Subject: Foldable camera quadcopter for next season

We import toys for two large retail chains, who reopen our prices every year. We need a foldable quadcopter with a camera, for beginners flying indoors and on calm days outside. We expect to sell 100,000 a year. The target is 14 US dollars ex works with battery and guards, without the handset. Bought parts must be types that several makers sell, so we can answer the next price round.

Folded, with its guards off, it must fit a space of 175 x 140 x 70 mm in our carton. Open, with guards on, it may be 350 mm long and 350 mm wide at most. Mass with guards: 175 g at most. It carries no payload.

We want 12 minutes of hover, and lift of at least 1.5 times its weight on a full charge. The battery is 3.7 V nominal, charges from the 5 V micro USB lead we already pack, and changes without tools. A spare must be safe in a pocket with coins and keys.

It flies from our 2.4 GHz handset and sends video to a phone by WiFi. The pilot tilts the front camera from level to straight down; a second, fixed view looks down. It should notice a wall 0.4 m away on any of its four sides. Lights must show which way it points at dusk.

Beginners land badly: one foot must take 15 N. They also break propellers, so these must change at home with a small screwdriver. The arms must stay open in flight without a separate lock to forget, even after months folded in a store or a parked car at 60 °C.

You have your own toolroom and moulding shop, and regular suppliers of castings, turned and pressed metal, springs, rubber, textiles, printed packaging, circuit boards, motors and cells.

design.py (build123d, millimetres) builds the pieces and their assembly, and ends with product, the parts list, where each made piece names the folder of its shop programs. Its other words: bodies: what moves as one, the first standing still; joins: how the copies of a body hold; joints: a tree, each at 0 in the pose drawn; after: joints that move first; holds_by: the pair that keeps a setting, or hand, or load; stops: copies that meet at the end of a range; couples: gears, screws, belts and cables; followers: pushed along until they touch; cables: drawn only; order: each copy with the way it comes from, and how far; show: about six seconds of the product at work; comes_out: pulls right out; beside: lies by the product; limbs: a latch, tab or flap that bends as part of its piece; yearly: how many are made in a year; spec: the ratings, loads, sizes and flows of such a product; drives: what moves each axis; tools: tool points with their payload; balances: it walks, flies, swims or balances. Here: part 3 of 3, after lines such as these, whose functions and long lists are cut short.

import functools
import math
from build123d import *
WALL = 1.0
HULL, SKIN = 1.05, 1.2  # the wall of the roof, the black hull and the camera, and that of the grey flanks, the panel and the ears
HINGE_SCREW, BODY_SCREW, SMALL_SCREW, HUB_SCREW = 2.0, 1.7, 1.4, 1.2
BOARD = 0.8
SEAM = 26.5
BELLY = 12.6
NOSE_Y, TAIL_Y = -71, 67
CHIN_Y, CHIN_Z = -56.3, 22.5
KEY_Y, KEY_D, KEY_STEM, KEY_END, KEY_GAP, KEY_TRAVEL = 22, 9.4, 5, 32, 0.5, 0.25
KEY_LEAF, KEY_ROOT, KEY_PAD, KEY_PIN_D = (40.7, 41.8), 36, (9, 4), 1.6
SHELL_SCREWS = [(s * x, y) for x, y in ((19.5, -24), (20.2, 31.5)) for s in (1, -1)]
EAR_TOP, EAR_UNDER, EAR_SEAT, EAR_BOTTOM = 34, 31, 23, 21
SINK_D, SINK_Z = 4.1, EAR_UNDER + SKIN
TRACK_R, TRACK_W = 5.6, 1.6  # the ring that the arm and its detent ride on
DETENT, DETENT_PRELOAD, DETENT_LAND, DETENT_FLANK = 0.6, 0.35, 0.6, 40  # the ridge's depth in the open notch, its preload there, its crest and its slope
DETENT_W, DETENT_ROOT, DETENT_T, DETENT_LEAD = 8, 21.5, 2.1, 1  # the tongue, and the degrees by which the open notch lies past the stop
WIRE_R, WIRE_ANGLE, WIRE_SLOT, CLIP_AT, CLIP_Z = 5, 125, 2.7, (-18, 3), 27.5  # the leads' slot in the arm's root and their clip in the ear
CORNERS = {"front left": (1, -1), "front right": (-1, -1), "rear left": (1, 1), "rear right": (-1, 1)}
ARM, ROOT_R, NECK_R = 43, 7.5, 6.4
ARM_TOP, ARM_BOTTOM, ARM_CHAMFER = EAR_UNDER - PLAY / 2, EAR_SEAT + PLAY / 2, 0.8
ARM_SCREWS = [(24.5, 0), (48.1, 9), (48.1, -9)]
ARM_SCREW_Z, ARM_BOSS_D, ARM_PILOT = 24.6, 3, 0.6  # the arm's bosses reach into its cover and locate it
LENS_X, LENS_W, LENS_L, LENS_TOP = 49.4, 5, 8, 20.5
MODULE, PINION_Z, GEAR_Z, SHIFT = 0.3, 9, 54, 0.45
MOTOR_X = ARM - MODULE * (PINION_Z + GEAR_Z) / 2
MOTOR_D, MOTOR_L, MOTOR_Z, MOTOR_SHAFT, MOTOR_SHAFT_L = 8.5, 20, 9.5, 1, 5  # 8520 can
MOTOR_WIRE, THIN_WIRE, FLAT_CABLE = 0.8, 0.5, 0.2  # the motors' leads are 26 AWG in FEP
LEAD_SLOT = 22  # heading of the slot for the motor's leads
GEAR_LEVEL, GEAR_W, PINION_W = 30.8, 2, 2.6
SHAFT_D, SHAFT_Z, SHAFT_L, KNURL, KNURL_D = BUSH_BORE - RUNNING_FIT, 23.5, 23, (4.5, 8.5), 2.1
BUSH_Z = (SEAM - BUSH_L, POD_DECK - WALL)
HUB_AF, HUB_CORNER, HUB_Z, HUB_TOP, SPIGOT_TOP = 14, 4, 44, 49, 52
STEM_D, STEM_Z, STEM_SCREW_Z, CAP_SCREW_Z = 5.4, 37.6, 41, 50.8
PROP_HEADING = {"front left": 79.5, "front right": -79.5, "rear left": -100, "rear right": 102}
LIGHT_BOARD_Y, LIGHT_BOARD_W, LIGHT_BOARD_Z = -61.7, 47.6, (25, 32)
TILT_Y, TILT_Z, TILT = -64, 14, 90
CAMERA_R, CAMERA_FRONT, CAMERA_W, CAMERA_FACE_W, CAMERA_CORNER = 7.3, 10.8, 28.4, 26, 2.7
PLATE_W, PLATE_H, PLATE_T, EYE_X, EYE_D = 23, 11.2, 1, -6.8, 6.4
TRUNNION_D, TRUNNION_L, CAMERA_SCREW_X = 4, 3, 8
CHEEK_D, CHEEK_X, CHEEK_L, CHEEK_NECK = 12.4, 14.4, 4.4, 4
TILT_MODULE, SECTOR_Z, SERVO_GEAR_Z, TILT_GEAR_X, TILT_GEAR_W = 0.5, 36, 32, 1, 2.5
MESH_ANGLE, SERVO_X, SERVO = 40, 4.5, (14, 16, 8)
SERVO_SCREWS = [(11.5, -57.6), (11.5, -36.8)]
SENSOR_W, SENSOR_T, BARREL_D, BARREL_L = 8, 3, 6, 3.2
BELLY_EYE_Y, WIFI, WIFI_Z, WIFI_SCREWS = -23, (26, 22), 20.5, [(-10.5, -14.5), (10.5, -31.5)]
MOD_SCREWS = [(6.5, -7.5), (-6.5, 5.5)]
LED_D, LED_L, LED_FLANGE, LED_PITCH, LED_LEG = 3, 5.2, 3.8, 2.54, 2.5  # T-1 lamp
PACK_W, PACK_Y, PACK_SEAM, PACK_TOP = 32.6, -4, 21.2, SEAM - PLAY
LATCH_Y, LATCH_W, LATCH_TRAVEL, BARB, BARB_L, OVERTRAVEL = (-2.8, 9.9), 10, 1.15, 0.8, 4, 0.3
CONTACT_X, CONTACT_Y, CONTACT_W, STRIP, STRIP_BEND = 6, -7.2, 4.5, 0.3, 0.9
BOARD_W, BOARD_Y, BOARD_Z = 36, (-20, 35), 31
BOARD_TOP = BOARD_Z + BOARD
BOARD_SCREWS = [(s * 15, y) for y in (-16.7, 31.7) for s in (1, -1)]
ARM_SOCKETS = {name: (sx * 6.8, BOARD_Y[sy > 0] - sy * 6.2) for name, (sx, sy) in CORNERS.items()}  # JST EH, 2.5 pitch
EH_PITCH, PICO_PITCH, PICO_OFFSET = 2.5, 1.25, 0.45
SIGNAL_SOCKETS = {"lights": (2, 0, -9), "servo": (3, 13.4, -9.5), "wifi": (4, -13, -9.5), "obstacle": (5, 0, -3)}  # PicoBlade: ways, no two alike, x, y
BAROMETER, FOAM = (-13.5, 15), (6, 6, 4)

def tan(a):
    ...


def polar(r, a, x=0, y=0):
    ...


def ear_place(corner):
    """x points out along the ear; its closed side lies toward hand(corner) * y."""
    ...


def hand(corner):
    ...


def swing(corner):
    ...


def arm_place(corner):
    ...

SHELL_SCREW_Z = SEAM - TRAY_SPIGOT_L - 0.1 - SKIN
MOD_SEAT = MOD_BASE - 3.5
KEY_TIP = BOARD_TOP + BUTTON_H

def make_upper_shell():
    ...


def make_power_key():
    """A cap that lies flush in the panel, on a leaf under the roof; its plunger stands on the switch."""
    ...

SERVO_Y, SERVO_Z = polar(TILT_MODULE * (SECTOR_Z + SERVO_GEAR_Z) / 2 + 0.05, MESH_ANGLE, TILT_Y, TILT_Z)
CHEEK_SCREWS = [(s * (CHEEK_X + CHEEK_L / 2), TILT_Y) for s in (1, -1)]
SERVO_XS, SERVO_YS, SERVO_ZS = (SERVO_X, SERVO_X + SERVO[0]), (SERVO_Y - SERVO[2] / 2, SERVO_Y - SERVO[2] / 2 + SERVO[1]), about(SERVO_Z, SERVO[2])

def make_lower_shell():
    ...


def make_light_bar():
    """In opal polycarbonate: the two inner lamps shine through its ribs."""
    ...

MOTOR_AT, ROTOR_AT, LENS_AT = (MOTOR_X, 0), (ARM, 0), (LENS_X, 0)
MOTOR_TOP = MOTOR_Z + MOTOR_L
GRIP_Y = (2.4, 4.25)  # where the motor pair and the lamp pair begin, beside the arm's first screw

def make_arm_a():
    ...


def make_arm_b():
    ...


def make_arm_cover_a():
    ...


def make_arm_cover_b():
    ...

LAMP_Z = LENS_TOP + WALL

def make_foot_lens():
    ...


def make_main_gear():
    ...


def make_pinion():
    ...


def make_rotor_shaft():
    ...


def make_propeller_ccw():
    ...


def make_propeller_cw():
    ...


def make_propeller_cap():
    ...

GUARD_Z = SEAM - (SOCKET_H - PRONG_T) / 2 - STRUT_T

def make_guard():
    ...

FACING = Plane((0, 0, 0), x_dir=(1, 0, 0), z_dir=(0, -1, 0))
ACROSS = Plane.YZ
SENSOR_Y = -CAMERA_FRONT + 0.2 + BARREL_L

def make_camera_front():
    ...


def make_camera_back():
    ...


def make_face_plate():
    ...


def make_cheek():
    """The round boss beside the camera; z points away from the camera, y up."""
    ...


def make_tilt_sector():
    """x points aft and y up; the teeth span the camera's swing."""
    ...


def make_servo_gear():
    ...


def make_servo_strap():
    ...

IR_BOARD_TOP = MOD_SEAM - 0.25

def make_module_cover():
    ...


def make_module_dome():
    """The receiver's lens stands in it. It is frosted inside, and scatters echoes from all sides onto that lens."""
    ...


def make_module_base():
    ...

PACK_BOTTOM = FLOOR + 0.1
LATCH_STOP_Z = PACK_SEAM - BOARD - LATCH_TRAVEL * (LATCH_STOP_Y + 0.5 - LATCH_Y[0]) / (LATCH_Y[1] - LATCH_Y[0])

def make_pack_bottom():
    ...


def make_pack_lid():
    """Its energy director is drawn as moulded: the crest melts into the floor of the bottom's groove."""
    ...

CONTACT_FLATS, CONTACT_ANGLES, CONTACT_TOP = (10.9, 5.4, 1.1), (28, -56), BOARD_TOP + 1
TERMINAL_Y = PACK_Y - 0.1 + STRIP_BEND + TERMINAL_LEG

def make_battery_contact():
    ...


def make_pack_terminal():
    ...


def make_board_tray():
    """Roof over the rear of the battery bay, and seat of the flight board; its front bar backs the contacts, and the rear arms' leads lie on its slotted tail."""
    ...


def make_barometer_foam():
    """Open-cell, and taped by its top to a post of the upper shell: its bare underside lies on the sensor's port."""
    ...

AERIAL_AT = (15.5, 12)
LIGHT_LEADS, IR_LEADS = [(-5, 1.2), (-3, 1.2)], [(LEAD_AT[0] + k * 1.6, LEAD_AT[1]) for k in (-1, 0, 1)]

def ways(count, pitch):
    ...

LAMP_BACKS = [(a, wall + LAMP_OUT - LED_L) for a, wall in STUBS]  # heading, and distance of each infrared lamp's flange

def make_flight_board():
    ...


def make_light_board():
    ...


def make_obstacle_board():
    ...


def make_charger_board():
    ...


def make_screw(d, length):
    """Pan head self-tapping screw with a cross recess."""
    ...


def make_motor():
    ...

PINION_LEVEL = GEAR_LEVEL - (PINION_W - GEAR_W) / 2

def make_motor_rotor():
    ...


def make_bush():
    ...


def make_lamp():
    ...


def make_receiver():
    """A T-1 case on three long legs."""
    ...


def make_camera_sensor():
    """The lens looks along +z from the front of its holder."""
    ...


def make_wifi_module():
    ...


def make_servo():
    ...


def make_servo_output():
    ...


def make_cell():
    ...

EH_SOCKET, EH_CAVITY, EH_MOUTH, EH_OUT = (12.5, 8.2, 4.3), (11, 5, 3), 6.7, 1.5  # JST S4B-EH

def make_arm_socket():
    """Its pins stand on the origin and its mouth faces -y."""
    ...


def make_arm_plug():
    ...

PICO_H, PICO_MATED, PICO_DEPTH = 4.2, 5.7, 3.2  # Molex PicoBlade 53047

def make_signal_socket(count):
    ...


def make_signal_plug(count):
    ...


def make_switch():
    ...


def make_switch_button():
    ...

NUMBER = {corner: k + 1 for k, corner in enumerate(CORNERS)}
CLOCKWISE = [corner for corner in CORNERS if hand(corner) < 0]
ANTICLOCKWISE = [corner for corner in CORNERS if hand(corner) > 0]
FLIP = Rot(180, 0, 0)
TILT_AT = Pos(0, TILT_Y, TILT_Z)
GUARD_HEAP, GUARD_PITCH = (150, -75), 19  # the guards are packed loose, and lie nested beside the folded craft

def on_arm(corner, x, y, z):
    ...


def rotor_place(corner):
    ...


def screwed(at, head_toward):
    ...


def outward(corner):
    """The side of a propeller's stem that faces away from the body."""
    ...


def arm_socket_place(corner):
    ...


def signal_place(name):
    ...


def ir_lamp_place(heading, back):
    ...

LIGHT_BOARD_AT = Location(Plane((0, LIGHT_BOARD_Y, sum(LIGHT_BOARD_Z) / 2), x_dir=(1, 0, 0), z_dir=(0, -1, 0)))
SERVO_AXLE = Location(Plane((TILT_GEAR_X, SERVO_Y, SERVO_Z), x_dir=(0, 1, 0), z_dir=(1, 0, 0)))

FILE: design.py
# ---------------------------------------------------------------- leads

def lead(d, colour, corners):
    """A wire through (body, point) corners, each rounded as widely as its neighbours allow."""
    corners = [c for k, c in enumerate(corners) if k in (0, len(corners) - 1) or (Vector(c[1]) - Vector(corners[k - 1][1])).get_angle(Vector(corners[k + 1][1]) - Vector(c[1])) > 1]
    points = [Vector(p) for _, p in corners]
    runs = [b - a for a, b in zip(points, points[1:])]
    turns = [0] + [tan(a.get_angle(b) / 2) for a, b in zip(runs, runs[1:])] + [0]
    through = [[corners[0][0], list(points[0]), list(runs[0].normalized())]]
    for k in range(1, len(runs)):
        radius = min(8 * d, *(0.97 * runs[j].length / (turns[j] + turns[j + 1]) for j in (k - 1, k)))
        for run, way in ((runs[k - 1], -1), (runs[k], 1)):
            at = points[k] + run.normalized() * way * radius * turns[k]
            if (at - Vector(through[-1][1])).length > d / 2:
                through.append([corners[k][0], list(at), list(run.normalized())])
    if (points[-1] - Vector(through[-1][1])).length < d / 2:
        through.pop()
    return {"d": d, "finish": colour + " plastic", "through": through + [[corners[-1][0], list(points[-1]), list(runs[-1].normalized())]]}


def fixed(*points):
    return [("body", p) for p in points]


def arm_leads(corner):
    """Motor pair and lamp pair: laid in the cover, pinched beside its first screw, up through the root next to the hinge post, through the ear's clip, and on to the plug."""
    (sx, sy), s, leads = CORNERS[corner], -hand(corner), []
    colours = (("white", "black") if corner in CLOCKWISE else ("red", "blue")) + ("red", "black")
    round_can = lambda a, z, r=MOTOR_D / 2 + 0.5: (*polar(r, a, MOTOR_X), z)
    grip = ARM_SCREWS[0][0]
    for k, colour in enumerate(colours):
        d, pair, second = (MOTOR_WIRE, THIN_WIRE)[k > 1], k // 2, k % 2
        low = (24.6, 25.45, 26.1, 26.6)[k]
        if k < 2:
            a, bottom = LEAD_SLOT + 5 - 10 * k, MOTOR_Z - 2.5
            start = (MOTOR_X - 1.2, -0.1 - 0.8 * k)
            path = [(*start, MOTOR_Z), (*start, bottom), round_can(a, bottom), round_can(a, low - 4), round_can(48, low, 5), round_can(80, low, 4.9), round_can(118, low, 5.1)]
        else:
            x, z = LENS_X + LED_PITCH * (k - 2.5), LAMP_Z + LED_LEG - second / 2
            path = [(x, 0.25, z), (x, 3.4 + second / 2, z), (ARM + 1, 4.9, z), (MOTOR_X + 4, 4.9, low), (MOTOR_X - 3, 4.95, low)]
        y, z = GRIP_Y[pair] + 0.1 + d * (second + 0.5), SEAM - d / 2 + 0.025
        level, out = (26.8, 26.1)[pair], (second - 0.5) * (d + 0.05)
        rise = polar(WIRE_R + out, WIRE_ANGLE - 6 + 10 * pair)
        path += [(grip + 2, y, z), (grip - 1.5, y, z), (19.5, 3.9 + out, level), (3, 4.5 + out, level), (*rise, level), (*rise, EAR_UNDER + 0.8 + 0.7 * pair)]
        corners = [(corner + " arm", on_arm(corner, x, s * y, z)) for x, y, z in path]
        in_ear = lambda u, n, z: (ear_place(corner) * Pos(u, hand(corner) * (n + out), z)).position
        (u, n), high = CLIP_AT, CLIP_Z + MOTOR_WIRE * pair + d / 2
        lane = k if sx == sy else 3 - k  # the plug's way, counted from the craft's middle
        pin, mouth = ARM_SOCKETS[corner][0] + sx * ways(4, EH_PITCH)[lane], ARM_SOCKETS[corner][1] + sy * (EH_MOUTH + EH_OUT)
        plug = BOARD_TOP + EH_SOCKET[2] / 2
        if sy < 0:
            loop = [(sx * 20, -40, high + 3), (sx * 16.5, -32 + 0.7 * k, high + 4.5 + 0.5 * k), (pin, -41 + 1.3 * lane, plug + 0.8 * lane)]
        else:
            loop = [(sx * 18, 41, high + 1.5), (sx * 13, 53 - lane, high + 3), (pin, 54 - 2 * lane, plug)]
        corners += fixed(in_ear(u + 8, n + 2.5, path[-1][2]), in_ear(u + 3, n, high), in_ear(u - 8, n, high), *loop, (pin, mouth + sy * 4, plug), (pin, mouth, plug))
        leads.append(lead(d, colour, corners))
    return leads


def signal_leads(name, colours, onward):
    """Wires that rise from a plug on the flight board; onward(k, x) gives the rest of each one's way."""
    count, x, y = SIGNAL_SOCKETS[name]
    top = BOARD_TOP + PICO_MATED
    return [lead(THIN_WIRE, colour, fixed((x + dx, y + PICO_OFFSET, top), (x + dx, y + PICO_OFFSET, top + 2), *onward(k, x + dx))) for k, (colour, dx) in enumerate(zip(colours, ways(count, PICO_PITCH)))]


def all_leads():
    arch, wifi_top = BOARD_TOP + PICO_MATED + 2, WIFI_Z + BOARD
    light_z = LIGHT_BOARD_AT.position.Z + LIGHT_LEADS[0][1]
    leads = [wire for corner in CORNERS for wire in arm_leads(corner)]
    leads += signal_leads("lights", ("red", "black"), lambda k, x: [(x, -25, arch), (x, -46, 33), (LIGHT_LEADS[k][0], -55, light_z), (LIGHT_LEADS[k][0], LIGHT_BOARD_Y, light_z)])
    leads += signal_leads("servo", ("brown", "red", "orange"),
                          lambda k, x: [(x + 1, -20, arch), (x + 1.5, -27, arch - 3), (x + 1.5, -29, SERVO_Z), (x + 2.2, -34, SERVO_Z), (x + 2.2, SERVO_YS[1], SERVO_Z)])
    leads += signal_leads("wifi", ("red", "black", "yellow", "white"), lambda k, x: [(x + 1, -18, arch), (x + 3, -26, arch - 2), (x + 3, -26, wifi_top)])
    # The obstacle module's lead lies in a loop, so that the upper shell can be laid beside the craft before it is unplugged
    service_loop = lambda k: [(-9.8 + 0.7 * k, 1.5 + 0.7 * k, arch), (-9.8 + 0.7 * k, 33 - 0.7 * k, arch - 1), (-3 - 0.7 * k, 33 - 0.7 * k, arch - 1),
                              (-3 - 0.7 * k, 14, arch - 1), (IR_LEADS[k][0], 9, arch - 0.7 * k)]
    leads += signal_leads("obstacle", ("black", "red", "yellow"), lambda k, x: [*service_loop(k), (*IR_LEADS[k], arch - 0.7 * k), (*IR_LEADS[k], IR_BOARD_TOP - BOARD)])
    # Flat cables of the two cameras
    slot, socket = TILT_Z + 2.2, wifi_top + 0.6
    camera = [("camera", (EYE_X, TILT_Y + SENSOR_Y + SENSOR_T, slot)), ("camera", (EYE_X, TILT_Y + CAMERA_R + 2.5, slot))]
    loop = [(-53, 27), (-47, 27), (-44, 17), (-39, 17), (-37, socket), (BELLY_EYE_Y - WIFI[1] / 2, socket)]
    leads.append(lead(FLAT_CABLE, "amber", camera + fixed(*((EYE_X, y, z) for y, z in loop))))
    back, edge = BELLY + BARREL_L + SENSOR_T, BELLY_EYE_Y + WIFI[1] / 2
    leads.append(lead(FLAT_CABLE, "amber", fixed((0, BELLY_EYE_Y + 3, back + 0.1), (0, edge + 2.5, back + 0.1), (0, edge + 2.5, socket), (0, edge, socket))))
    # Quarter-wave aerials of the radio and of the WiFi module
    leads.append(lead(THIN_WIRE, "grey", fixed((*AERIAL_AT, BOARD_TOP), (*AERIAL_AT, arch), (AERIAL_AT[0] - 3, AERIAL_AT[1] + 24, arch))))
    leads.append(lead(THIN_WIRE, "grey", fixed((10.5, -15, wifi_top), (10.5, -15, wifi_top + 3.2), (-17, -17, wifi_top + 3.2))))
    return leads


# ---------------------------------------------------------------- the assembly

if __name__ == "__main__":
    lens, gear, pinion, shaft, cap, guard = make_foot_lens(), make_main_gear(), make_pinion(), make_rotor_shaft(), make_propeller_cap(), make_guard()
    motor, motor_rotor, bush, lamp, sensor, cheek = make_motor(), make_motor_rotor(), make_bush(), make_lamp(), make_camera_sensor(), make_cheek()
    contact, terminal, arm_socket, arm_plug = make_battery_contact(), make_pack_terminal(), make_arm_socket(), make_arm_plug()
    hinge_screw, shell_screw, board_screw = make_screw(HINGE_SCREW, 8), make_screw(BODY_SCREW, 8), make_screw(BODY_SCREW, 5)
    module_screw, small_screw, hub_screw, cap_screw = make_screw(BODY_SCREW, 12), make_screw(SMALL_SCREW, 5), make_screw(HUB_SCREW, 5), make_screw(HUB_SCREW, 4)
    assembly = Compound(children=[
        Location() * make_lower_shell(),  # Lower shell-1
        Location() * make_upper_shell(),  # Upper shell-1
        Location() * make_power_key(),  # Power key-1
        Location() * make_light_bar(),  # Light bar-1
        LIGHT_BOARD_AT * make_light_board(),  # Light board-1
        *[ear_place(c) * Pos(0, 0, SINK_Z) * hinge_screw for c in CORNERS],  # Hinge screw
        *[Pos(*at, SHELL_SCREW_Z) * FLIP * shell_screw for at in SHELL_SCREWS],  # Shell screw
        *[arm_place(c) * make_arm_a() for c in CLOCKWISE],  # Arm A
        *[arm_place(c) * make_arm_b() for c in ANTICLOCKWISE],  # Arm B
        *[arm_place(c) * make_arm_cover_a() for c in CLOCKWISE],  # Arm cover A
        *[arm_place(c) * make_arm_cover_b() for c in ANTICLOCKWISE],  # Arm cover B
        *[arm_place(c) * Pos(*at, ARM_SCREW_Z) * FLIP * small_screw for c in CORNERS for at in ARM_SCREWS],  # Arm screw
        *[arm_place(c) * lens for c in CORNERS],  # Foot lens
        *[arm_place(c) * Pos(*LENS_AT, LAMP_Z + 1) * FLIP * lamp for c in CORNERS if CORNERS[c][1] < 0],  # Front foot LED
        *[arm_place(c) * Pos(*LENS_AT, LAMP_Z + 1) * FLIP * lamp for c in CORNERS if CORNERS[c][1] > 0],  # Rear foot LED
        *[arm_place(c) * Pos(*MOTOR_AT, MOTOR_Z) * motor for c in ANTICLOCKWISE],  # Motor
        *[arm_place(c) * Pos(*MOTOR_AT, MOTOR_Z) * motor_rotor for c in ANTICLOCKWISE],  # Motor rotor
        *[arm_place(c) * Pos(*MOTOR_AT, MOTOR_Z) * motor for c in CLOCKWISE],  # Motor CCW
        *[arm_place(c) * Pos(*MOTOR_AT, MOTOR_Z) * motor_rotor for c in CLOCKWISE],  # Motor rotor CCW
        *[arm_place(c) * Pos(*MOTOR_AT, PINION_LEVEL) * pinion for c in CORNERS],  # Pinion
        *[arm_place(c) * Pos(*ROTOR_AT) * gear for c in CORNERS],  # Main gear
        *[arm_place(c) * Pos(*ROTOR_AT, z) * bush for z in BUSH_Z for c in CORNERS],  # Bush
        *[rotor_place(c) * Pos(0, 0, SHAFT_Z) * shaft for c in CORNERS],  # Rotor shaft
        *[rotor_place(c) * make_propeller_cw() for c in CLOCKWISE],  # Propeller CW
        *[rotor_place(c) * make_propeller_ccw() for c in ANTICLOCKWISE],  # Propeller CCW
        *[rotor_place(c) * cap for c in CORNERS],  # Propeller cap
        *[rotor_place(c) * screwed((0, outward(c) * STEM_D / 2, STEM_SCREW_Z), (0, outward(c), 0)) * hub_screw for c in CORNERS],  # Propeller screw
        *[rotor_place(c) * screwed((0, HUB_AF / 2, CAP_SCREW_Z), (0, 1, 0)) * cap_screw for c in CORNERS],  # Cap screw
        TILT_AT * make_camera_front(),  # Camera front-1
        TILT_AT * make_camera_back(),  # Camera back-1
        TILT_AT * Location(FACING.offset(CAMERA_FRONT - PLATE_T)) * make_face_plate(),  # Face plate-1
        TILT_AT * Location(FACING) * Pos(EYE_X, 0, -SENSOR_Y) * sensor,  # Camera sensor-1
        Pos(0, BELLY_EYE_Y, BELLY + BARREL_L) * FLIP * sensor,  # Camera sensor-2
        TILT_AT * screwed((CAMERA_SCREW_X, 1.2, 0), (0, 1, 0)) * small_screw,  # Camera screw-1
        TILT_AT * Location(ACROSS.offset(TILT_GEAR_X)) * make_tilt_sector(),  # Tilt sector-1
        *[TILT_AT * Location(Plane((s * CHEEK_X, 0, 0), x_dir=(0, s, 0), z_dir=(s, 0, 0))) * cheek for s in (1, -1)],  # Camera cheek
        *[Pos(*at, CHIN_Z + SKIN) * small_screw for at in CHEEK_SCREWS],  # Cheek screw
        Location() * make_servo(),  # Tilt servo-1
        SERVO_AXLE * make_servo_output(),  # Servo output-1
        SERVO_AXLE * make_servo_gear(),  # Servo gear-1
        SERVO_AXLE * FLIP * cap_screw,  # Gear screw-1
        Location() * make_servo_strap(),  # Servo strap-1
        *[Pos(*at, SERVO_ZS[1] + WALL) * small_screw for at in SERVO_SCREWS],  # Strap screw
        Location() * make_wifi_module(),  # WiFi module-1
        *[Pos(*at, WIFI_Z + BOARD) * small_screw for at in WIFI_SCREWS],  # WiFi screw
        Location() * make_board_tray(),  # Board tray-1
        Pos(0, 0, BOARD_Z) * make_flight_board(),  # Flight board-1
        *[Pos(*at, BOARD_TOP) * board_screw for at in BOARD_SCREWS],  # Board screw
        Pos(*BAROMETER, BOARD_TOP) * make_barometer_foam(),  # Barometer foam-1
        Pos(0, KEY_Y, BOARD_TOP) * make_switch(),  # Power switch-1
        Pos(0, KEY_Y, BOARD_TOP) * make_switch_button(),  # Switch button-1
        *[Location(Plane((s * CONTACT_X, CONTACT_Y - STRIP / 2, CONTACT_TOP), x_dir=(0, 0, -1), z_dir=(0, 1, 0))) * contact for s in (1, -1)],  # Battery contact
        *[arm_socket_place(c) * arm_socket for c in CORNERS],  # Arm socket
        *[arm_socket_place(c) * arm_plug for c in CORNERS],  # Arm plug
        signal_place("lights") * make_signal_socket(2),  # Light socket-1
        signal_place("lights") * make_signal_plug(2),  # Light plug-1
        signal_place("servo") * make_signal_socket(3),  # Signal socket-1
        signal_place("servo") * make_signal_plug(3),  # Signal plug-1
        signal_place("obstacle") * make_signal_socket(5),  # Obstacle socket-1
        signal_place("obstacle") * make_signal_plug(5),  # Obstacle plug-1
        signal_place("wifi") * make_signal_socket(4),  # WiFi socket-1
        signal_place("wifi") * make_signal_plug(4),  # WiFi plug-1
        Location() * make_module_base(),  # Obstacle base-1
        Location() * make_module_cover(),  # Obstacle cover-1
        Location() * make_module_dome(),  # Obstacle dome-1
        Pos(0, 0, IR_BOARD_TOP - BOARD) * make_obstacle_board(),  # Obstacle board-1
        *[ir_lamp_place(*back) * lamp for back in LAMP_BACKS],  # Infrared LED
        Location() * make_receiver(),  # Infrared receiver-1
        *[Pos(*at, MOD_SEAT) * FLIP * module_screw for at in MOD_SCREWS],  # Obstacle screw
        Location() * make_pack_bottom(),  # Pack bottom-1
        Location() * make_pack_lid(),  # Pack lid-1
        Location() * make_cell(),  # Cell-1

        Pos(0, 0, PACK_SEAM - BOARD) * make_charger_board(),  # Charger board-1
        *[Location((s * CONTACT_X, TERMINAL_Y, PACK_SEAM), (0, 0, -90)) * terminal for s in (1, -1)],  # Pack terminal
        *[Location((GUARD_HEAP[0], GUARD_HEAP[1] + k * GUARD_PITCH, -GUARD_Z), (0, 0, 90)) * guard for k in range(4)],  # Propeller guard
    ])


# ---------------------------------------------------------------- the product

UP, DOWN, AFT, FORE, LEFT, RIGHT = [0, 0, 1], [0, 0, -1], [0, 1, 0], [0, -1, 0], [1, 0, 0], [-1, 0, 0]
GREY, BLACK, GLOSS = "#b9bdc0 plastic", "#1c1d1f plastic", "#0e1012 plastic"
# The gears turn the sense round: a clockwise motor, seen from its shaft, drives an anticlockwise propeller
MOTOR_CW, MOTOR_CCW = (f"8520 coreless brushed motor 3.7 V 2.5 A 18000 rpm/V with knurled shaft 1 x 5, {way} leads" for way in ("clockwise, red and blue", "anticlockwise, white and black"))
SWITCH = "6 x 6 x 5 tactile switch 2.5 N 12 V 50 mA"
RATIO = GEAR_Z / PINION_Z
ROTOR_RATED, ROTOR_PEAK, THRUST = 0.004, 0.0065, 0.59  # N m at a propeller, and its lift in N
LANDING = 15  # N on a foot in a hard landing: ten times the craft's weight


def copies(name, count, first=1):
    return [f"{name}-{k}" for k in range(first, first + count)]


def one(name, corner):
    return f"{name}-{NUMBER[corner]}"


def handed(names, corner):
    """The copy, at that corner, of a piece that comes in two hands."""
    group = CLOCKWISE if corner in CLOCKWISE else ANTICLOCKWISE
    return f"{names[group is ANTICLOCKWISE]}-{group.index(corner) + 1}"


arm_of = functools.partial(handed, ("Arm A", "Arm B"))
cover_of = functools.partial(handed, ("Arm cover A", "Arm cover B"))
propeller_of = functools.partial(handed, ("Propeller CW", "Propeller CCW"))
motor_of = functools.partial(handed, ("Motor CCW", "Motor"))
motor_rotor_of = functools.partial(handed, ("Motor rotor CCW", "Motor rotor"))
bushes_of = lambda corner: (f"Bush-{NUMBER[corner]}", f"Bush-{NUMBER[corner] + 4}")
arm_screws_of = lambda corner: copies("Arm screw", 3, 3 * NUMBER[corner] - 2)
FOOT_LED = dict(zip(CORNERS, copies("Front foot LED", 2) + copies("Rear foot LED", 2)))  # green in front, red behind
SIGNAL_PAIRS = [("Light socket-1", "Light plug-1"), ("Signal socket-1", "Signal plug-1"), ("Obstacle socket-1", "Obstacle plug-1"), ("WiFi socket-1", "WiFi plug-1")]
PLUG_PAIRS = list(zip(copies("Arm socket", 4), copies("Arm plug", 4))) + SIGNAL_PAIRS


def made(name, material, finish, **more):
    return {name: {"folder": name.lower().replace(" ", "_"), "material": material, "finish": finish, **more}}


def bought(name, what, finish, material, grams):
    return {name: {"bought": what, "finish": finish, "material": material, "grams": grams}}


def tapping(size, *names):
    return {name: {"bought": "TAPPING " + size, "finish": "blackened steel" if name == "Hinge screw" else "zinc steel"} for name in names}


def put(names, way=None, travel=40):
    return {"put": [names] if isinstance(names, str) else names, **({"from": list(way), "travel": travel} if way else {})}


def arm_steps(c):
    lower, upper = bushes_of(c)
    return [{"group": c + " motor", "steps": [put([motor_of(c), motor_rotor_of(c)]), put(one("Pinion", c), UP, 6)]},
            {"group": c + " gear", "steps": [put(one("Main gear", c)), put(one("Rotor shaft", c), UP, 14)]},
            {"group": c + " lid", "steps": [put(arm_of(c)), put(upper, DOWN, 14)]},
            {"group": c + " arm", "steps": [put(cover_of(c)), put(one("Foot lens", c), UP, 20), put(FOOT_LED[c], UP, 15), put(lower, UP, 8), put(f"@{c} motor", UP, 22),
                                            put(f"@{c} gear", UP, 14), put(f"@{c} lid", UP, 24), put(arm_screws_of(c), DOWN, 35)]},
            {"group": c + " propeller", "steps": [put(propeller_of(c)), put(one("Propeller cap", c), UP, 8), put(one("Cap screw", c), [*polar(1, PROP_HEADING[c] + 90), 0], 10)]}]


# Folded, the blades interlock: they are first twisted apart by hand, the front arms swing out and their blades are turned across, then the rear arms follow.
TWIST = {f"{c} rotor": -CORNERS[c][0] * (7 if CORNERS[c][1] < 0 else 14) for c in CORNERS}
FRONT_OPEN = {f"{c} fold": swing(c) for c in CORNERS if CORNERS[c][1] < 0}
FRONT_ACROSS = {f"{c} rotor": 45 * CORNERS[c][0] for c in CORNERS if CORNERS[c][1] < 0}
ALL_OPEN = {f"{c} fold": swing(c) for c in CORNERS}


def propeller_steps(c):
    twist = {"turn": {"at": list(on_arm(c, ARM, 0, STEM_Z)), "axis": UP, "angle": -2 * CORNERS[c][0]}} if CORNERS[c][1] < 0 else {}
    return [put(f"@{c} propeller", UP, 30) | twist, put(one("Propeller screw", c), [*polar(outward(c), PROP_HEADING[c] + 90), 0], 30)]


KEY_ANGLE = math.degrees(KEY_TRAVEL / (KEY_ROOT + 0.5 - KEY_Y))
DETENT_ANGLE = math.degrees((DETENT + DETENT_PRELOAD) / (DETENT_ROOT - TRACK_R - TRACK_W / 2))
LATCH_ANGLE = math.degrees(LATCH_TRAVEL / (LATCH_Y[1] - LATCH_Y[0]))
spun = lambda turns: {f"{c} rotor": TWIST[f"{c} rotor"] + hand(c) * 360 * turns for c in CORNERS}

product = {
    "name": "Folding camera quadcopter",
    "yearly": 100000,
    "pieces": {
        **made("Lower shell", "ABS", BLACK), **made("Upper shell", "ABS", GREY), **made("Power key", "ABS", GREY), **made("Light bar", "PC", "#d5d6d2 plastic"),
        **made("Arm A", "ABS", BLACK), **made("Arm B", "ABS", BLACK), **made("Arm cover A", "ABS", BLACK), **made("Arm cover B", "ABS", BLACK),
        **made("Foot lens", "PC", "clear"), **made("Pinion", "PA6", "#e0a040 plastic"), **made("Main gear", "acetal (POM)", BLACK),
        **made("Rotor shaft", "stainless steel 420", "stainless steel"),
        **made("Propeller CW", "PP", "#26282c plastic"), **made("Propeller CCW", "PP", "#26282c plastic"), **made("Propeller cap", "ABS", GLOSS),
        **made("Propeller guard", "PP", BLACK),
        **made("Camera front", "ABS", GLOSS), **made("Camera back", "ABS", GLOSS), **made("Face plate", "acrylic", "#242626 plastic"), **made("Camera cheek", "ABS", BLACK),
        **made("Tilt sector", "ABS", BLACK), **made("Servo gear", "PA6", "white plastic"), **made("Servo strap", "ABS", BLACK), **made("Board tray", "ABS", BLACK),
        **made("Obstacle base", "ABS", GLOSS), **made("Obstacle cover", "ABS", GLOSS), **made("Obstacle dome", "PC", GLOSS),
        **made("Pack bottom", "ABS", BLACK), **made("Pack lid", "ABS", BLACK),
        **made("Battery contact", "phosphor bronze", "nickel", flexible=True), **made("Pack terminal", "brass C260", "nickel"),
        **made("Barometer foam", "foam", "dark grey foam"),
        **made("Flight board", "FR4", "green"), **made("Obstacle board", "FR4", "black"), **made("Light board", "FR4", "white"), **made("Charger board", "FR4", "green"),
        **bought("Motor", MOTOR_CW, "nickel", "steel", 4.9), **bought("Motor rotor", MOTOR_CW, "steel", "steel", 0.11),
        **bought("Motor CCW", MOTOR_CCW, "nickel", "steel", 4.9), **bought("Motor rotor CCW", MOTOR_CCW, "steel", "steel", 0.11),
        **bought("Tilt servo", "2 g digital micro servo 3.7 V 0.02 N m", "#23408e plastic", "ABS", 1.9),
        **bought("Servo output", "2 g digital micro servo 3.7 V 0.02 N m", "white plastic", "acetal (POM)", 0.1),
        **bought("Bush", "oil-filled sintered bronze bush 2 x 4 x 2.5", "bronze", "bronze", 0.16),
        **bought("Front foot LED", "3 mm green LED lamp 2.1 V 20 mA", "#1f9a4a plastic", "epoxy", 0.08),
        **bought("Rear foot LED", "3 mm red LED lamp 2 V 20 mA", "red plastic", "epoxy", 0.08), **bought("Infrared LED", "3 mm infrared LED 940 nm 1.35 V 100 mA", "clear", "epoxy", 0.08),
        **bought("Infrared receiver", "3 mm infrared receiver 38 kHz 2.7 to 5.5 V", "black plastic", "epoxy", 0.1),
        **bought("Camera sensor", "CMOS camera module 8 x 8 with 120 degree lens and flat cable", "#34383a plastic", "ABS", 0.5),
        **bought("WiFi module", "2.4 GHz WiFi video module for two cameras 3.7 V 1 W", "green", "FR4", 2.2),
        **bought("Cell", "903048 lithium polymer cell 3.7 V 1200 mAh 15C with 12 A protection circuit and thermistor", "aluminium", "lithium polymer", 22),
        **bought("Power switch", SWITCH, "black plastic", "PA6", 0.2),
        **bought("Switch button", SWITCH, "black plastic", "PA6", 0.03),
        **bought("Arm socket", "JST S4B-EH socket 3 A", "white plastic", "PA6", 0.35), **bought("Arm plug", "JST EHR-4 plug 3 A", "white plastic", "PA6", 0.18),
        **bought("Light socket", "Molex 53047-0210 socket 1 A", "white plastic", "PA6", 0.05), **bought("Light plug", "Molex 51021-0200 plug 1 A", "white plastic", "PA6", 0.04),
        **bought("Signal socket", "Molex 53047-0310 socket 1 A", "white plastic", "PA6", 0.07), **bought("Signal plug", "Molex 51021-0300 plug 1 A", "white plastic", "PA6", 0.05),
        **bought("WiFi socket", "Molex 53047-0410 socket 1 A", "white plastic", "PA6", 0.09), **bought("WiFi plug", "Molex 51021-0400 plug 1 A", "white plastic", "PA6", 0.06),
        **bought("Obstacle socket", "Molex 53047-0510 socket 1 A", "white plastic", "PA6", 0.11), **bought("Obstacle plug", "Molex 51021-0500 plug 1 A", "white plastic", "PA6", 0.07),
        **tapping("2x8", "Hinge screw"), **tapping("1.7x8", "Shell screw"), **tapping("1.7x5", "Board screw"), **tapping("1.7x12", "Obstacle screw"),
        **tapping("1.4x5", "Arm screw", "Camera screw", "Cheek screw", "Strap screw", "WiFi screw"), **tapping("1.2x5", "Propeller screw"), **tapping("1.2x4", "Cap screw", "Gear screw"),
    },
    "bodies": {
        "body": ["Lower shell-1", "Upper shell-1"],
        **{c + " arm": [arm_of(c), cover_of(c), *bushes_of(c), *arm_screws_of(c), one("Foot lens", c), FOOT_LED[c], motor_of(c)] for c in CORNERS},
        **{c + " rotor": [propeller_of(c), *(one(n, c) for n in ("Main gear", "Rotor shaft", "Propeller cap", "Propeller screw", "Cap screw"))] for c in CORNERS},
        **{c + " motor": [motor_rotor_of(c), one("Pinion", c)] for c in CORNERS},
        "camera": ["Camera front-1", "Camera back-1", "Face plate-1", "Camera sensor-1", "Camera screw-1", "Tilt sector-1"],
        "servo": ["Servo output-1", "Servo gear-1", "Gear screw-1"],
        "button": ["Switch button-1"],
        "pack": ["Pack bottom-1", "Pack lid-1", "Cell-1", "Charger board-1", *copies("Pack terminal", 2)],
    },
    "joins": [
        # A bush lies between its shoulder and the gear's hub, a motor between its seat and the arm's fingers; gear and pinion are pressed on knurls.
        *(join for c in CORNERS for join in (
            [bushes_of(c)[0], cover_of(c), "press"], [bushes_of(c)[1], arm_of(c), "press"], [motor_of(c), cover_of(c), "press"],
            [one("Foot lens", c), cover_of(c), "glue"], [FOOT_LED[c], one("Foot lens", c), "glue"],
            [one("Pinion", c), motor_rotor_of(c), "press"], [one("Main gear", c), one("Rotor shaft", c), "press"])),
        ["Power key-1", "Upper shell-1", "glue"], ["Tilt sector-1", "Camera back-1", "glue"], ["Obstacle dome-1", "Obstacle cover-1", "glue"],
        ["Camera sensor-1", "Camera front-1", "glue"], ["Camera sensor-2", "Lower shell-1", "glue"],
        ["Face plate-1", "Camera front-1", "glue"], ["Barometer foam-1", "Upper shell-1", "glue"], ["Cell-1", "Pack bottom-1", "glue"],  # double-sided tape
        *([part, "Flight board-1", "solder"] for part in [*(socket for socket, _ in PLUG_PAIRS), "Power switch-1", *copies("Battery contact", 2)]),
        *([plug, socket, "press"] for socket, plug in PLUG_PAIRS),  # the plugs' friction locks, which a hand pulls apart
        *([part, "Obstacle board-1", "solder"] for part in [*copies("Infrared LED", 4), "Infrared receiver-1"]),
        *([part, "Charger board-1", "solder"] for part in ["Cell-1", *copies("Pack terminal", 2)]),
        ["Pack lid-1", "Pack bottom-1", "weld"],  # ultrasonic, by the ridge on the lid's rim; four pins locate the halves
    ],
    "joints": [
        *({"name": c + " fold", "type": "hinge", "on": "body", "moves": c + " arm", "at": list(on_arm(c, 0, 0, SEAM)), "axis": [0, 0, hand(c)], "range": [0, swing(c)],
           "after": {**TWIST, **(FRONT_OPEN | FRONT_ACROSS if CORNERS[c][1] > 0 else {})}, "holds_by": [c + " detent", "Lower shell-1"]} for c in CORNERS),
        *({"name": c + " rotor", "type": "hinge", "on": c + " arm", "moves": c + " rotor", "at": list(on_arm(c, ARM, 0, GEAR_LEVEL)), "axis": UP, "after": ALL_OPEN} for c in CORNERS),
        *({"name": c + " motor", "type": "hinge", "on": c + " arm", "moves": c + " motor", "at": list(on_arm(c, MOTOR_X, 0, MOTOR_TOP)), "axis": UP} for c in CORNERS),
        {"name": "camera tilt", "type": "hinge", "on": "body", "moves": "camera", "at": [0, TILT_Y, TILT_Z], "axis": LEFT, "range": [0, TILT]},
        {"name": "servo", "type": "hinge", "on": "body", "moves": "servo", "at": [SERVO_X, SERVO_Y, SERVO_Z], "axis": LEFT},
        {"name": "button", "type": "slide", "on": "body", "moves": "button", "at": [0, KEY_Y, KEY_TIP], "axis": DOWN, "range": [0, KEY_TRAVEL]},
        {"name": "pack", "type": "slide", "on": "body", "moves": "pack", "at": [0, TAIL_Y / 2, PACK_SEAM], "axis": AFT, "range": [0, TAIL_Y - PACK_Y], "comes_out": True,
         "after": {"pack latch": LATCH_ANGLE}, "holds_by": ["pack latch", "Lower shell-1"]},
    ],
    "limbs": [
        *({"name": c + " detent", "of": cover_of(c), "box": [[TRACK_R - 1.2, -DETENT_W / 2 - 0.5, ARM_BOTTOM - 1.5], [DETENT_ROOT - 0.1, DETENT_W / 2 + 0.5, ARM_BOTTOM + DETENT_T + 0.2]],
           "at": list(on_arm(c, DETENT_ROOT, 0, ARM_BOTTOM + DETENT_T / 2)), "axis": list(on_arm(c, 0, 1, 0) - on_arm(c, 0, 0, 0)), "range": [0, DETENT_ANGLE]} for c in CORNERS),
        {"name": "power key", "of": "Power key-1", "box": [[-KEY_D, KEY_Y - KEY_D, KEY_TIP - 1], [KEY_D, KEY_ROOT - 0.5, 46]],
         "at": [0, KEY_ROOT - 0.5, sum(KEY_LEAF) / 2], "axis": LEFT, "range": [0, KEY_ANGLE]},
        {"name": "pack latch", "of": "Pack bottom-1", "box": [[-LATCH_W / 2 - 0.5, LATCH_Y[0], PACK_BOTTOM - 1], [LATCH_W / 2 + 0.5, LATCH_Y[1] + 0.5, LATCH_STOP_Z + 0.2]],
         "at": [0, LATCH_Y[0], PACK_BOTTOM + WALL / 2], "axis": LEFT, "range": [0, LATCH_ANGLE]},
    ],
    "followers": [
        *({"joint": c + " detent", "between": [c + " detent", "Lower shell-1"], "toward": -1} for c in CORNERS),
        {"joint": "button", "between": ["Switch button-1", "power key"], "toward": -1},
    ],
    "stops": [{"joint": c + " fold", "at": at, "between": [arm_of(c), "Upper shell-1"]} for c in CORNERS for at in (0, swing(c))],
    "couples": [
        *({"follows": c + " motor", "drive": c + " rotor", "ratio": -RATIO, "between": [one("Pinion", c), one("Main gear", c)]} for c in CORNERS),
        {"follows": "servo", "drive": "camera tilt", "ratio": -SECTOR_Z / SERVO_GEAR_Z, "between": ["Servo gear-1", "Tilt sector-1"]},
    ],
    # A motor has 0.53 mN m/A, 0.3 ohm and 0.25 A of friction: it gives 0.72 mN m steadily at 1.6 A and 1.19 at its limit of 2.5 A, through 6:1 at 92%.
    # A propeller takes 3.7 mN m at 5,700 rpm in hover and 5.6 at 7,000. With 0.1 ohm in each motor's leads, plug, MOSFET and shunt, and 0.06 in the pack and its contacts,
    #   the four lift 1.75 times the craft's weight on a full cell, 1.53 times at half charge (3.8 V) and 1.35 times at 3.5 V, where it lands. These are worked out, not measured.
    "drives": [
        *({"joint": c + " rotor", "by": [motor_of(c), motor_rotor_of(c)], "rated": ROTOR_RATED, "peak": ROTOR_PEAK, "speed": 42000} for c in CORNERS),
        {"joint": "camera tilt", "by": ["Tilt servo-1", "Servo output-1"], "rated": 0.01, "peak": 0.02, "speed": 60},
    ],
    "tools": [{"on": "Camera front-1", "at": [EYE_X, TILT_Y - CAMERA_FRONT, TILT_Z], "payload_kg": 0}],
    "balances": True,
    "beside": copies("Propeller guard", 4),  # for flight each snaps into the two sockets of a pod; that join is not listed
    # Rails: VBAT, 3.7 V from the protected cell through a 15 A fuse, the pack's terminals and two leaf contacts, 4.9 A in hover and 10.7 A at most;
    #   +3V0, 0.1 A from the regulator U5; VAUX, 3.7 V 0.5 A from VBAT through Q6; VBUS, 5 V 0.55 A from the pack's USB socket, for its charger alone.
    # Motors: VBAT and the MOSFETs Q1 to Q4 (5 A, 20 A in pulses) with flyback diodes, by the 3 A arm plugs, all four pinned alike, and the 0.8 mm pairs. They have no brakes or encoders.
    #   The controller reads a 10 milliohm shunt under each MOSFET in every pulse and holds the mean to 2.5 A; a blocked rotor, whose pulses reach 8 A, stops all four within 0.2 s.
    # Foot lamps: VBAT and Q5, by the arm plugs and the 0.5 mm pairs. Nose lamps: VBAT and Q5, by the light plug.
    # Tilt servo, with its own potentiometer: VAUX, ground and a pulse line, by the signal plug.
    # Obstacle board: VAUX, ground and a data line, by three ways of the obstacle plug. WiFi module: VAUX, ground and a serial pair; both cameras hang on it by flat cables.
    # Inertial sensor, barometer and radio sit on the flight board. The power key and the handset's stop command make the controller drop all four gates,
    #   which resistors hold low; pulling the pack isolates everything. The cameras' flat cables are 6 mm wide and drawn round
    "cables": all_leads(),
    "order": [
        *(step for c in CORNERS for step in arm_steps(c)),
        {"group": "camera back", "steps": [put("Camera back-1"), put("Tilt sector-1", AFT, 10)]},
        {"group": "camera", "steps": [put("Camera front-1"), put("Camera sensor-1", AFT, 16), put("@camera back", AFT, 12), put("Camera screw-1", AFT, 16),
                                      put("Face plate-1", FORE, 5), put("Camera cheek-1", LEFT, 8), put("Camera cheek-2", RIGHT, 8)]},
        {"group": "flight board", "steps": [put("Flight board-1"), put([socket for socket, _ in PLUG_PAIRS], UP, 10), put(["Power switch-1", "Switch button-1"], UP, 10),
                                            put(copies("Battery contact", 2), DOWN, 10)]},
        {"group": "obstacle board", "steps": [put("Obstacle board-1"), put(copies("Infrared LED", 4), UP, 6), put("Infrared receiver-1", UP, 6)]},
        {"group": "obstacle cover", "steps": [put("Obstacle cover-1"), put("Obstacle dome-1", DOWN, 14)]},
        {"group": "servo", "steps": [put(["Tilt servo-1", "Servo output-1"]), put("Servo gear-1", RIGHT, 5), put("Gear screw-1", RIGHT, 8)]},
        {"group": "top", "steps": [put("Upper shell-1"), put("Power key-1", DOWN, 25), put("Barometer foam-1", DOWN, 15), put("Obstacle base-1", UP, 10), put("@obstacle board", UP, 10),
                                   put("@obstacle cover", UP, 10), put(copies("Obstacle screw", 2), DOWN, 35)]},
        {"group": "cell", "steps": [put("Charger board-1"), put(copies("Pack terminal", 2), UP, 10), put("Cell-1", UP, 10)]},
        {"group": "pack", "steps": [put("Pack bottom-1"), put("@cell", UP, 12), put("Pack lid-1", UP, 12)]},
        put("Lower shell-1"), put("@servo", UP, 25), put("Servo strap-1", UP, 15), put(copies("Strap screw", 2), UP, 15),
        put("@camera", [0, *polar(-1, MESH_ANGLE)], 25), put(copies("Cheek screw", 2), UP, 20),
        put("Camera sensor-2", UP, 25), put("WiFi module-1", UP, 20), put(copies("WiFi screw", 2), UP, 20),
        put("Light board-1", UP, 15), put("Light bar-1", UP, 15),
        put("Board tray-1", UP, 15), put("@flight board", UP, 22), put(copies("Board screw", 4), UP, 20),
        *(put(f"@{c} arm", UP, 50) for c in CORNERS),
        *({"put": [one("Arm plug", c)], "path": [[0, CORNERS[c][1] * 6, 0], [0, 0, 20]]} for c in CORNERS),
        put([plug for _, plug in SIGNAL_PAIRS], UP, 15),
        put("@top", UP, 30), put(copies("Hinge screw", 4), UP, 40), put(copies("Shell screw", 4), DOWN, 40),
        *(step for c in reversed(CORNERS) for step in propeller_steps(c)),
        put("@pack", AFT, 80),
        *(put(guard, UP, 50) for guard in reversed(copies("Propeller guard", 4))),
    ],
    "show": [
        {"move": TWIST, "seconds": 0.3}, {"move": FRONT_OPEN, "seconds": 0.9}, {"move": FRONT_ACROSS, "seconds": 0.3}, {"move": ALL_OPEN, "seconds": 0.9},
        {"move": {"power key": KEY_ANGLE}, "seconds": 0.2}, {"move": {"power key": 0}, "light": True, "seconds": 0.2},
        {"move": {**spun(4), "camera tilt": TILT}, "seconds": 2, "steady": True}, {"move": {**spun(8), "camera tilt": 20}, "seconds": 2, "steady": True},
    ],
    "spec": {
        "grams": 136,
        "volts": 3.7, "watts": 18, "run_hours": 0.2,  # in hover; full throttle takes 35 W
        "loads": [*({"on": propeller_of(c), "newtons": THRUST, "way": UP, "at": list(on_arm(c, ARM, 0, HUB_TOP))} for c in CORNERS),
                  *({"on": cover_of(c), "newtons": LANDING, "way": UP, "at": list(on_arm(c, MOTOR_X, 0, 0))} for c in CORNERS),
                  *({"joint": c + " rotor", "newton_metres": ROTOR_PEAK} for c in CORNERS)],
    },
}
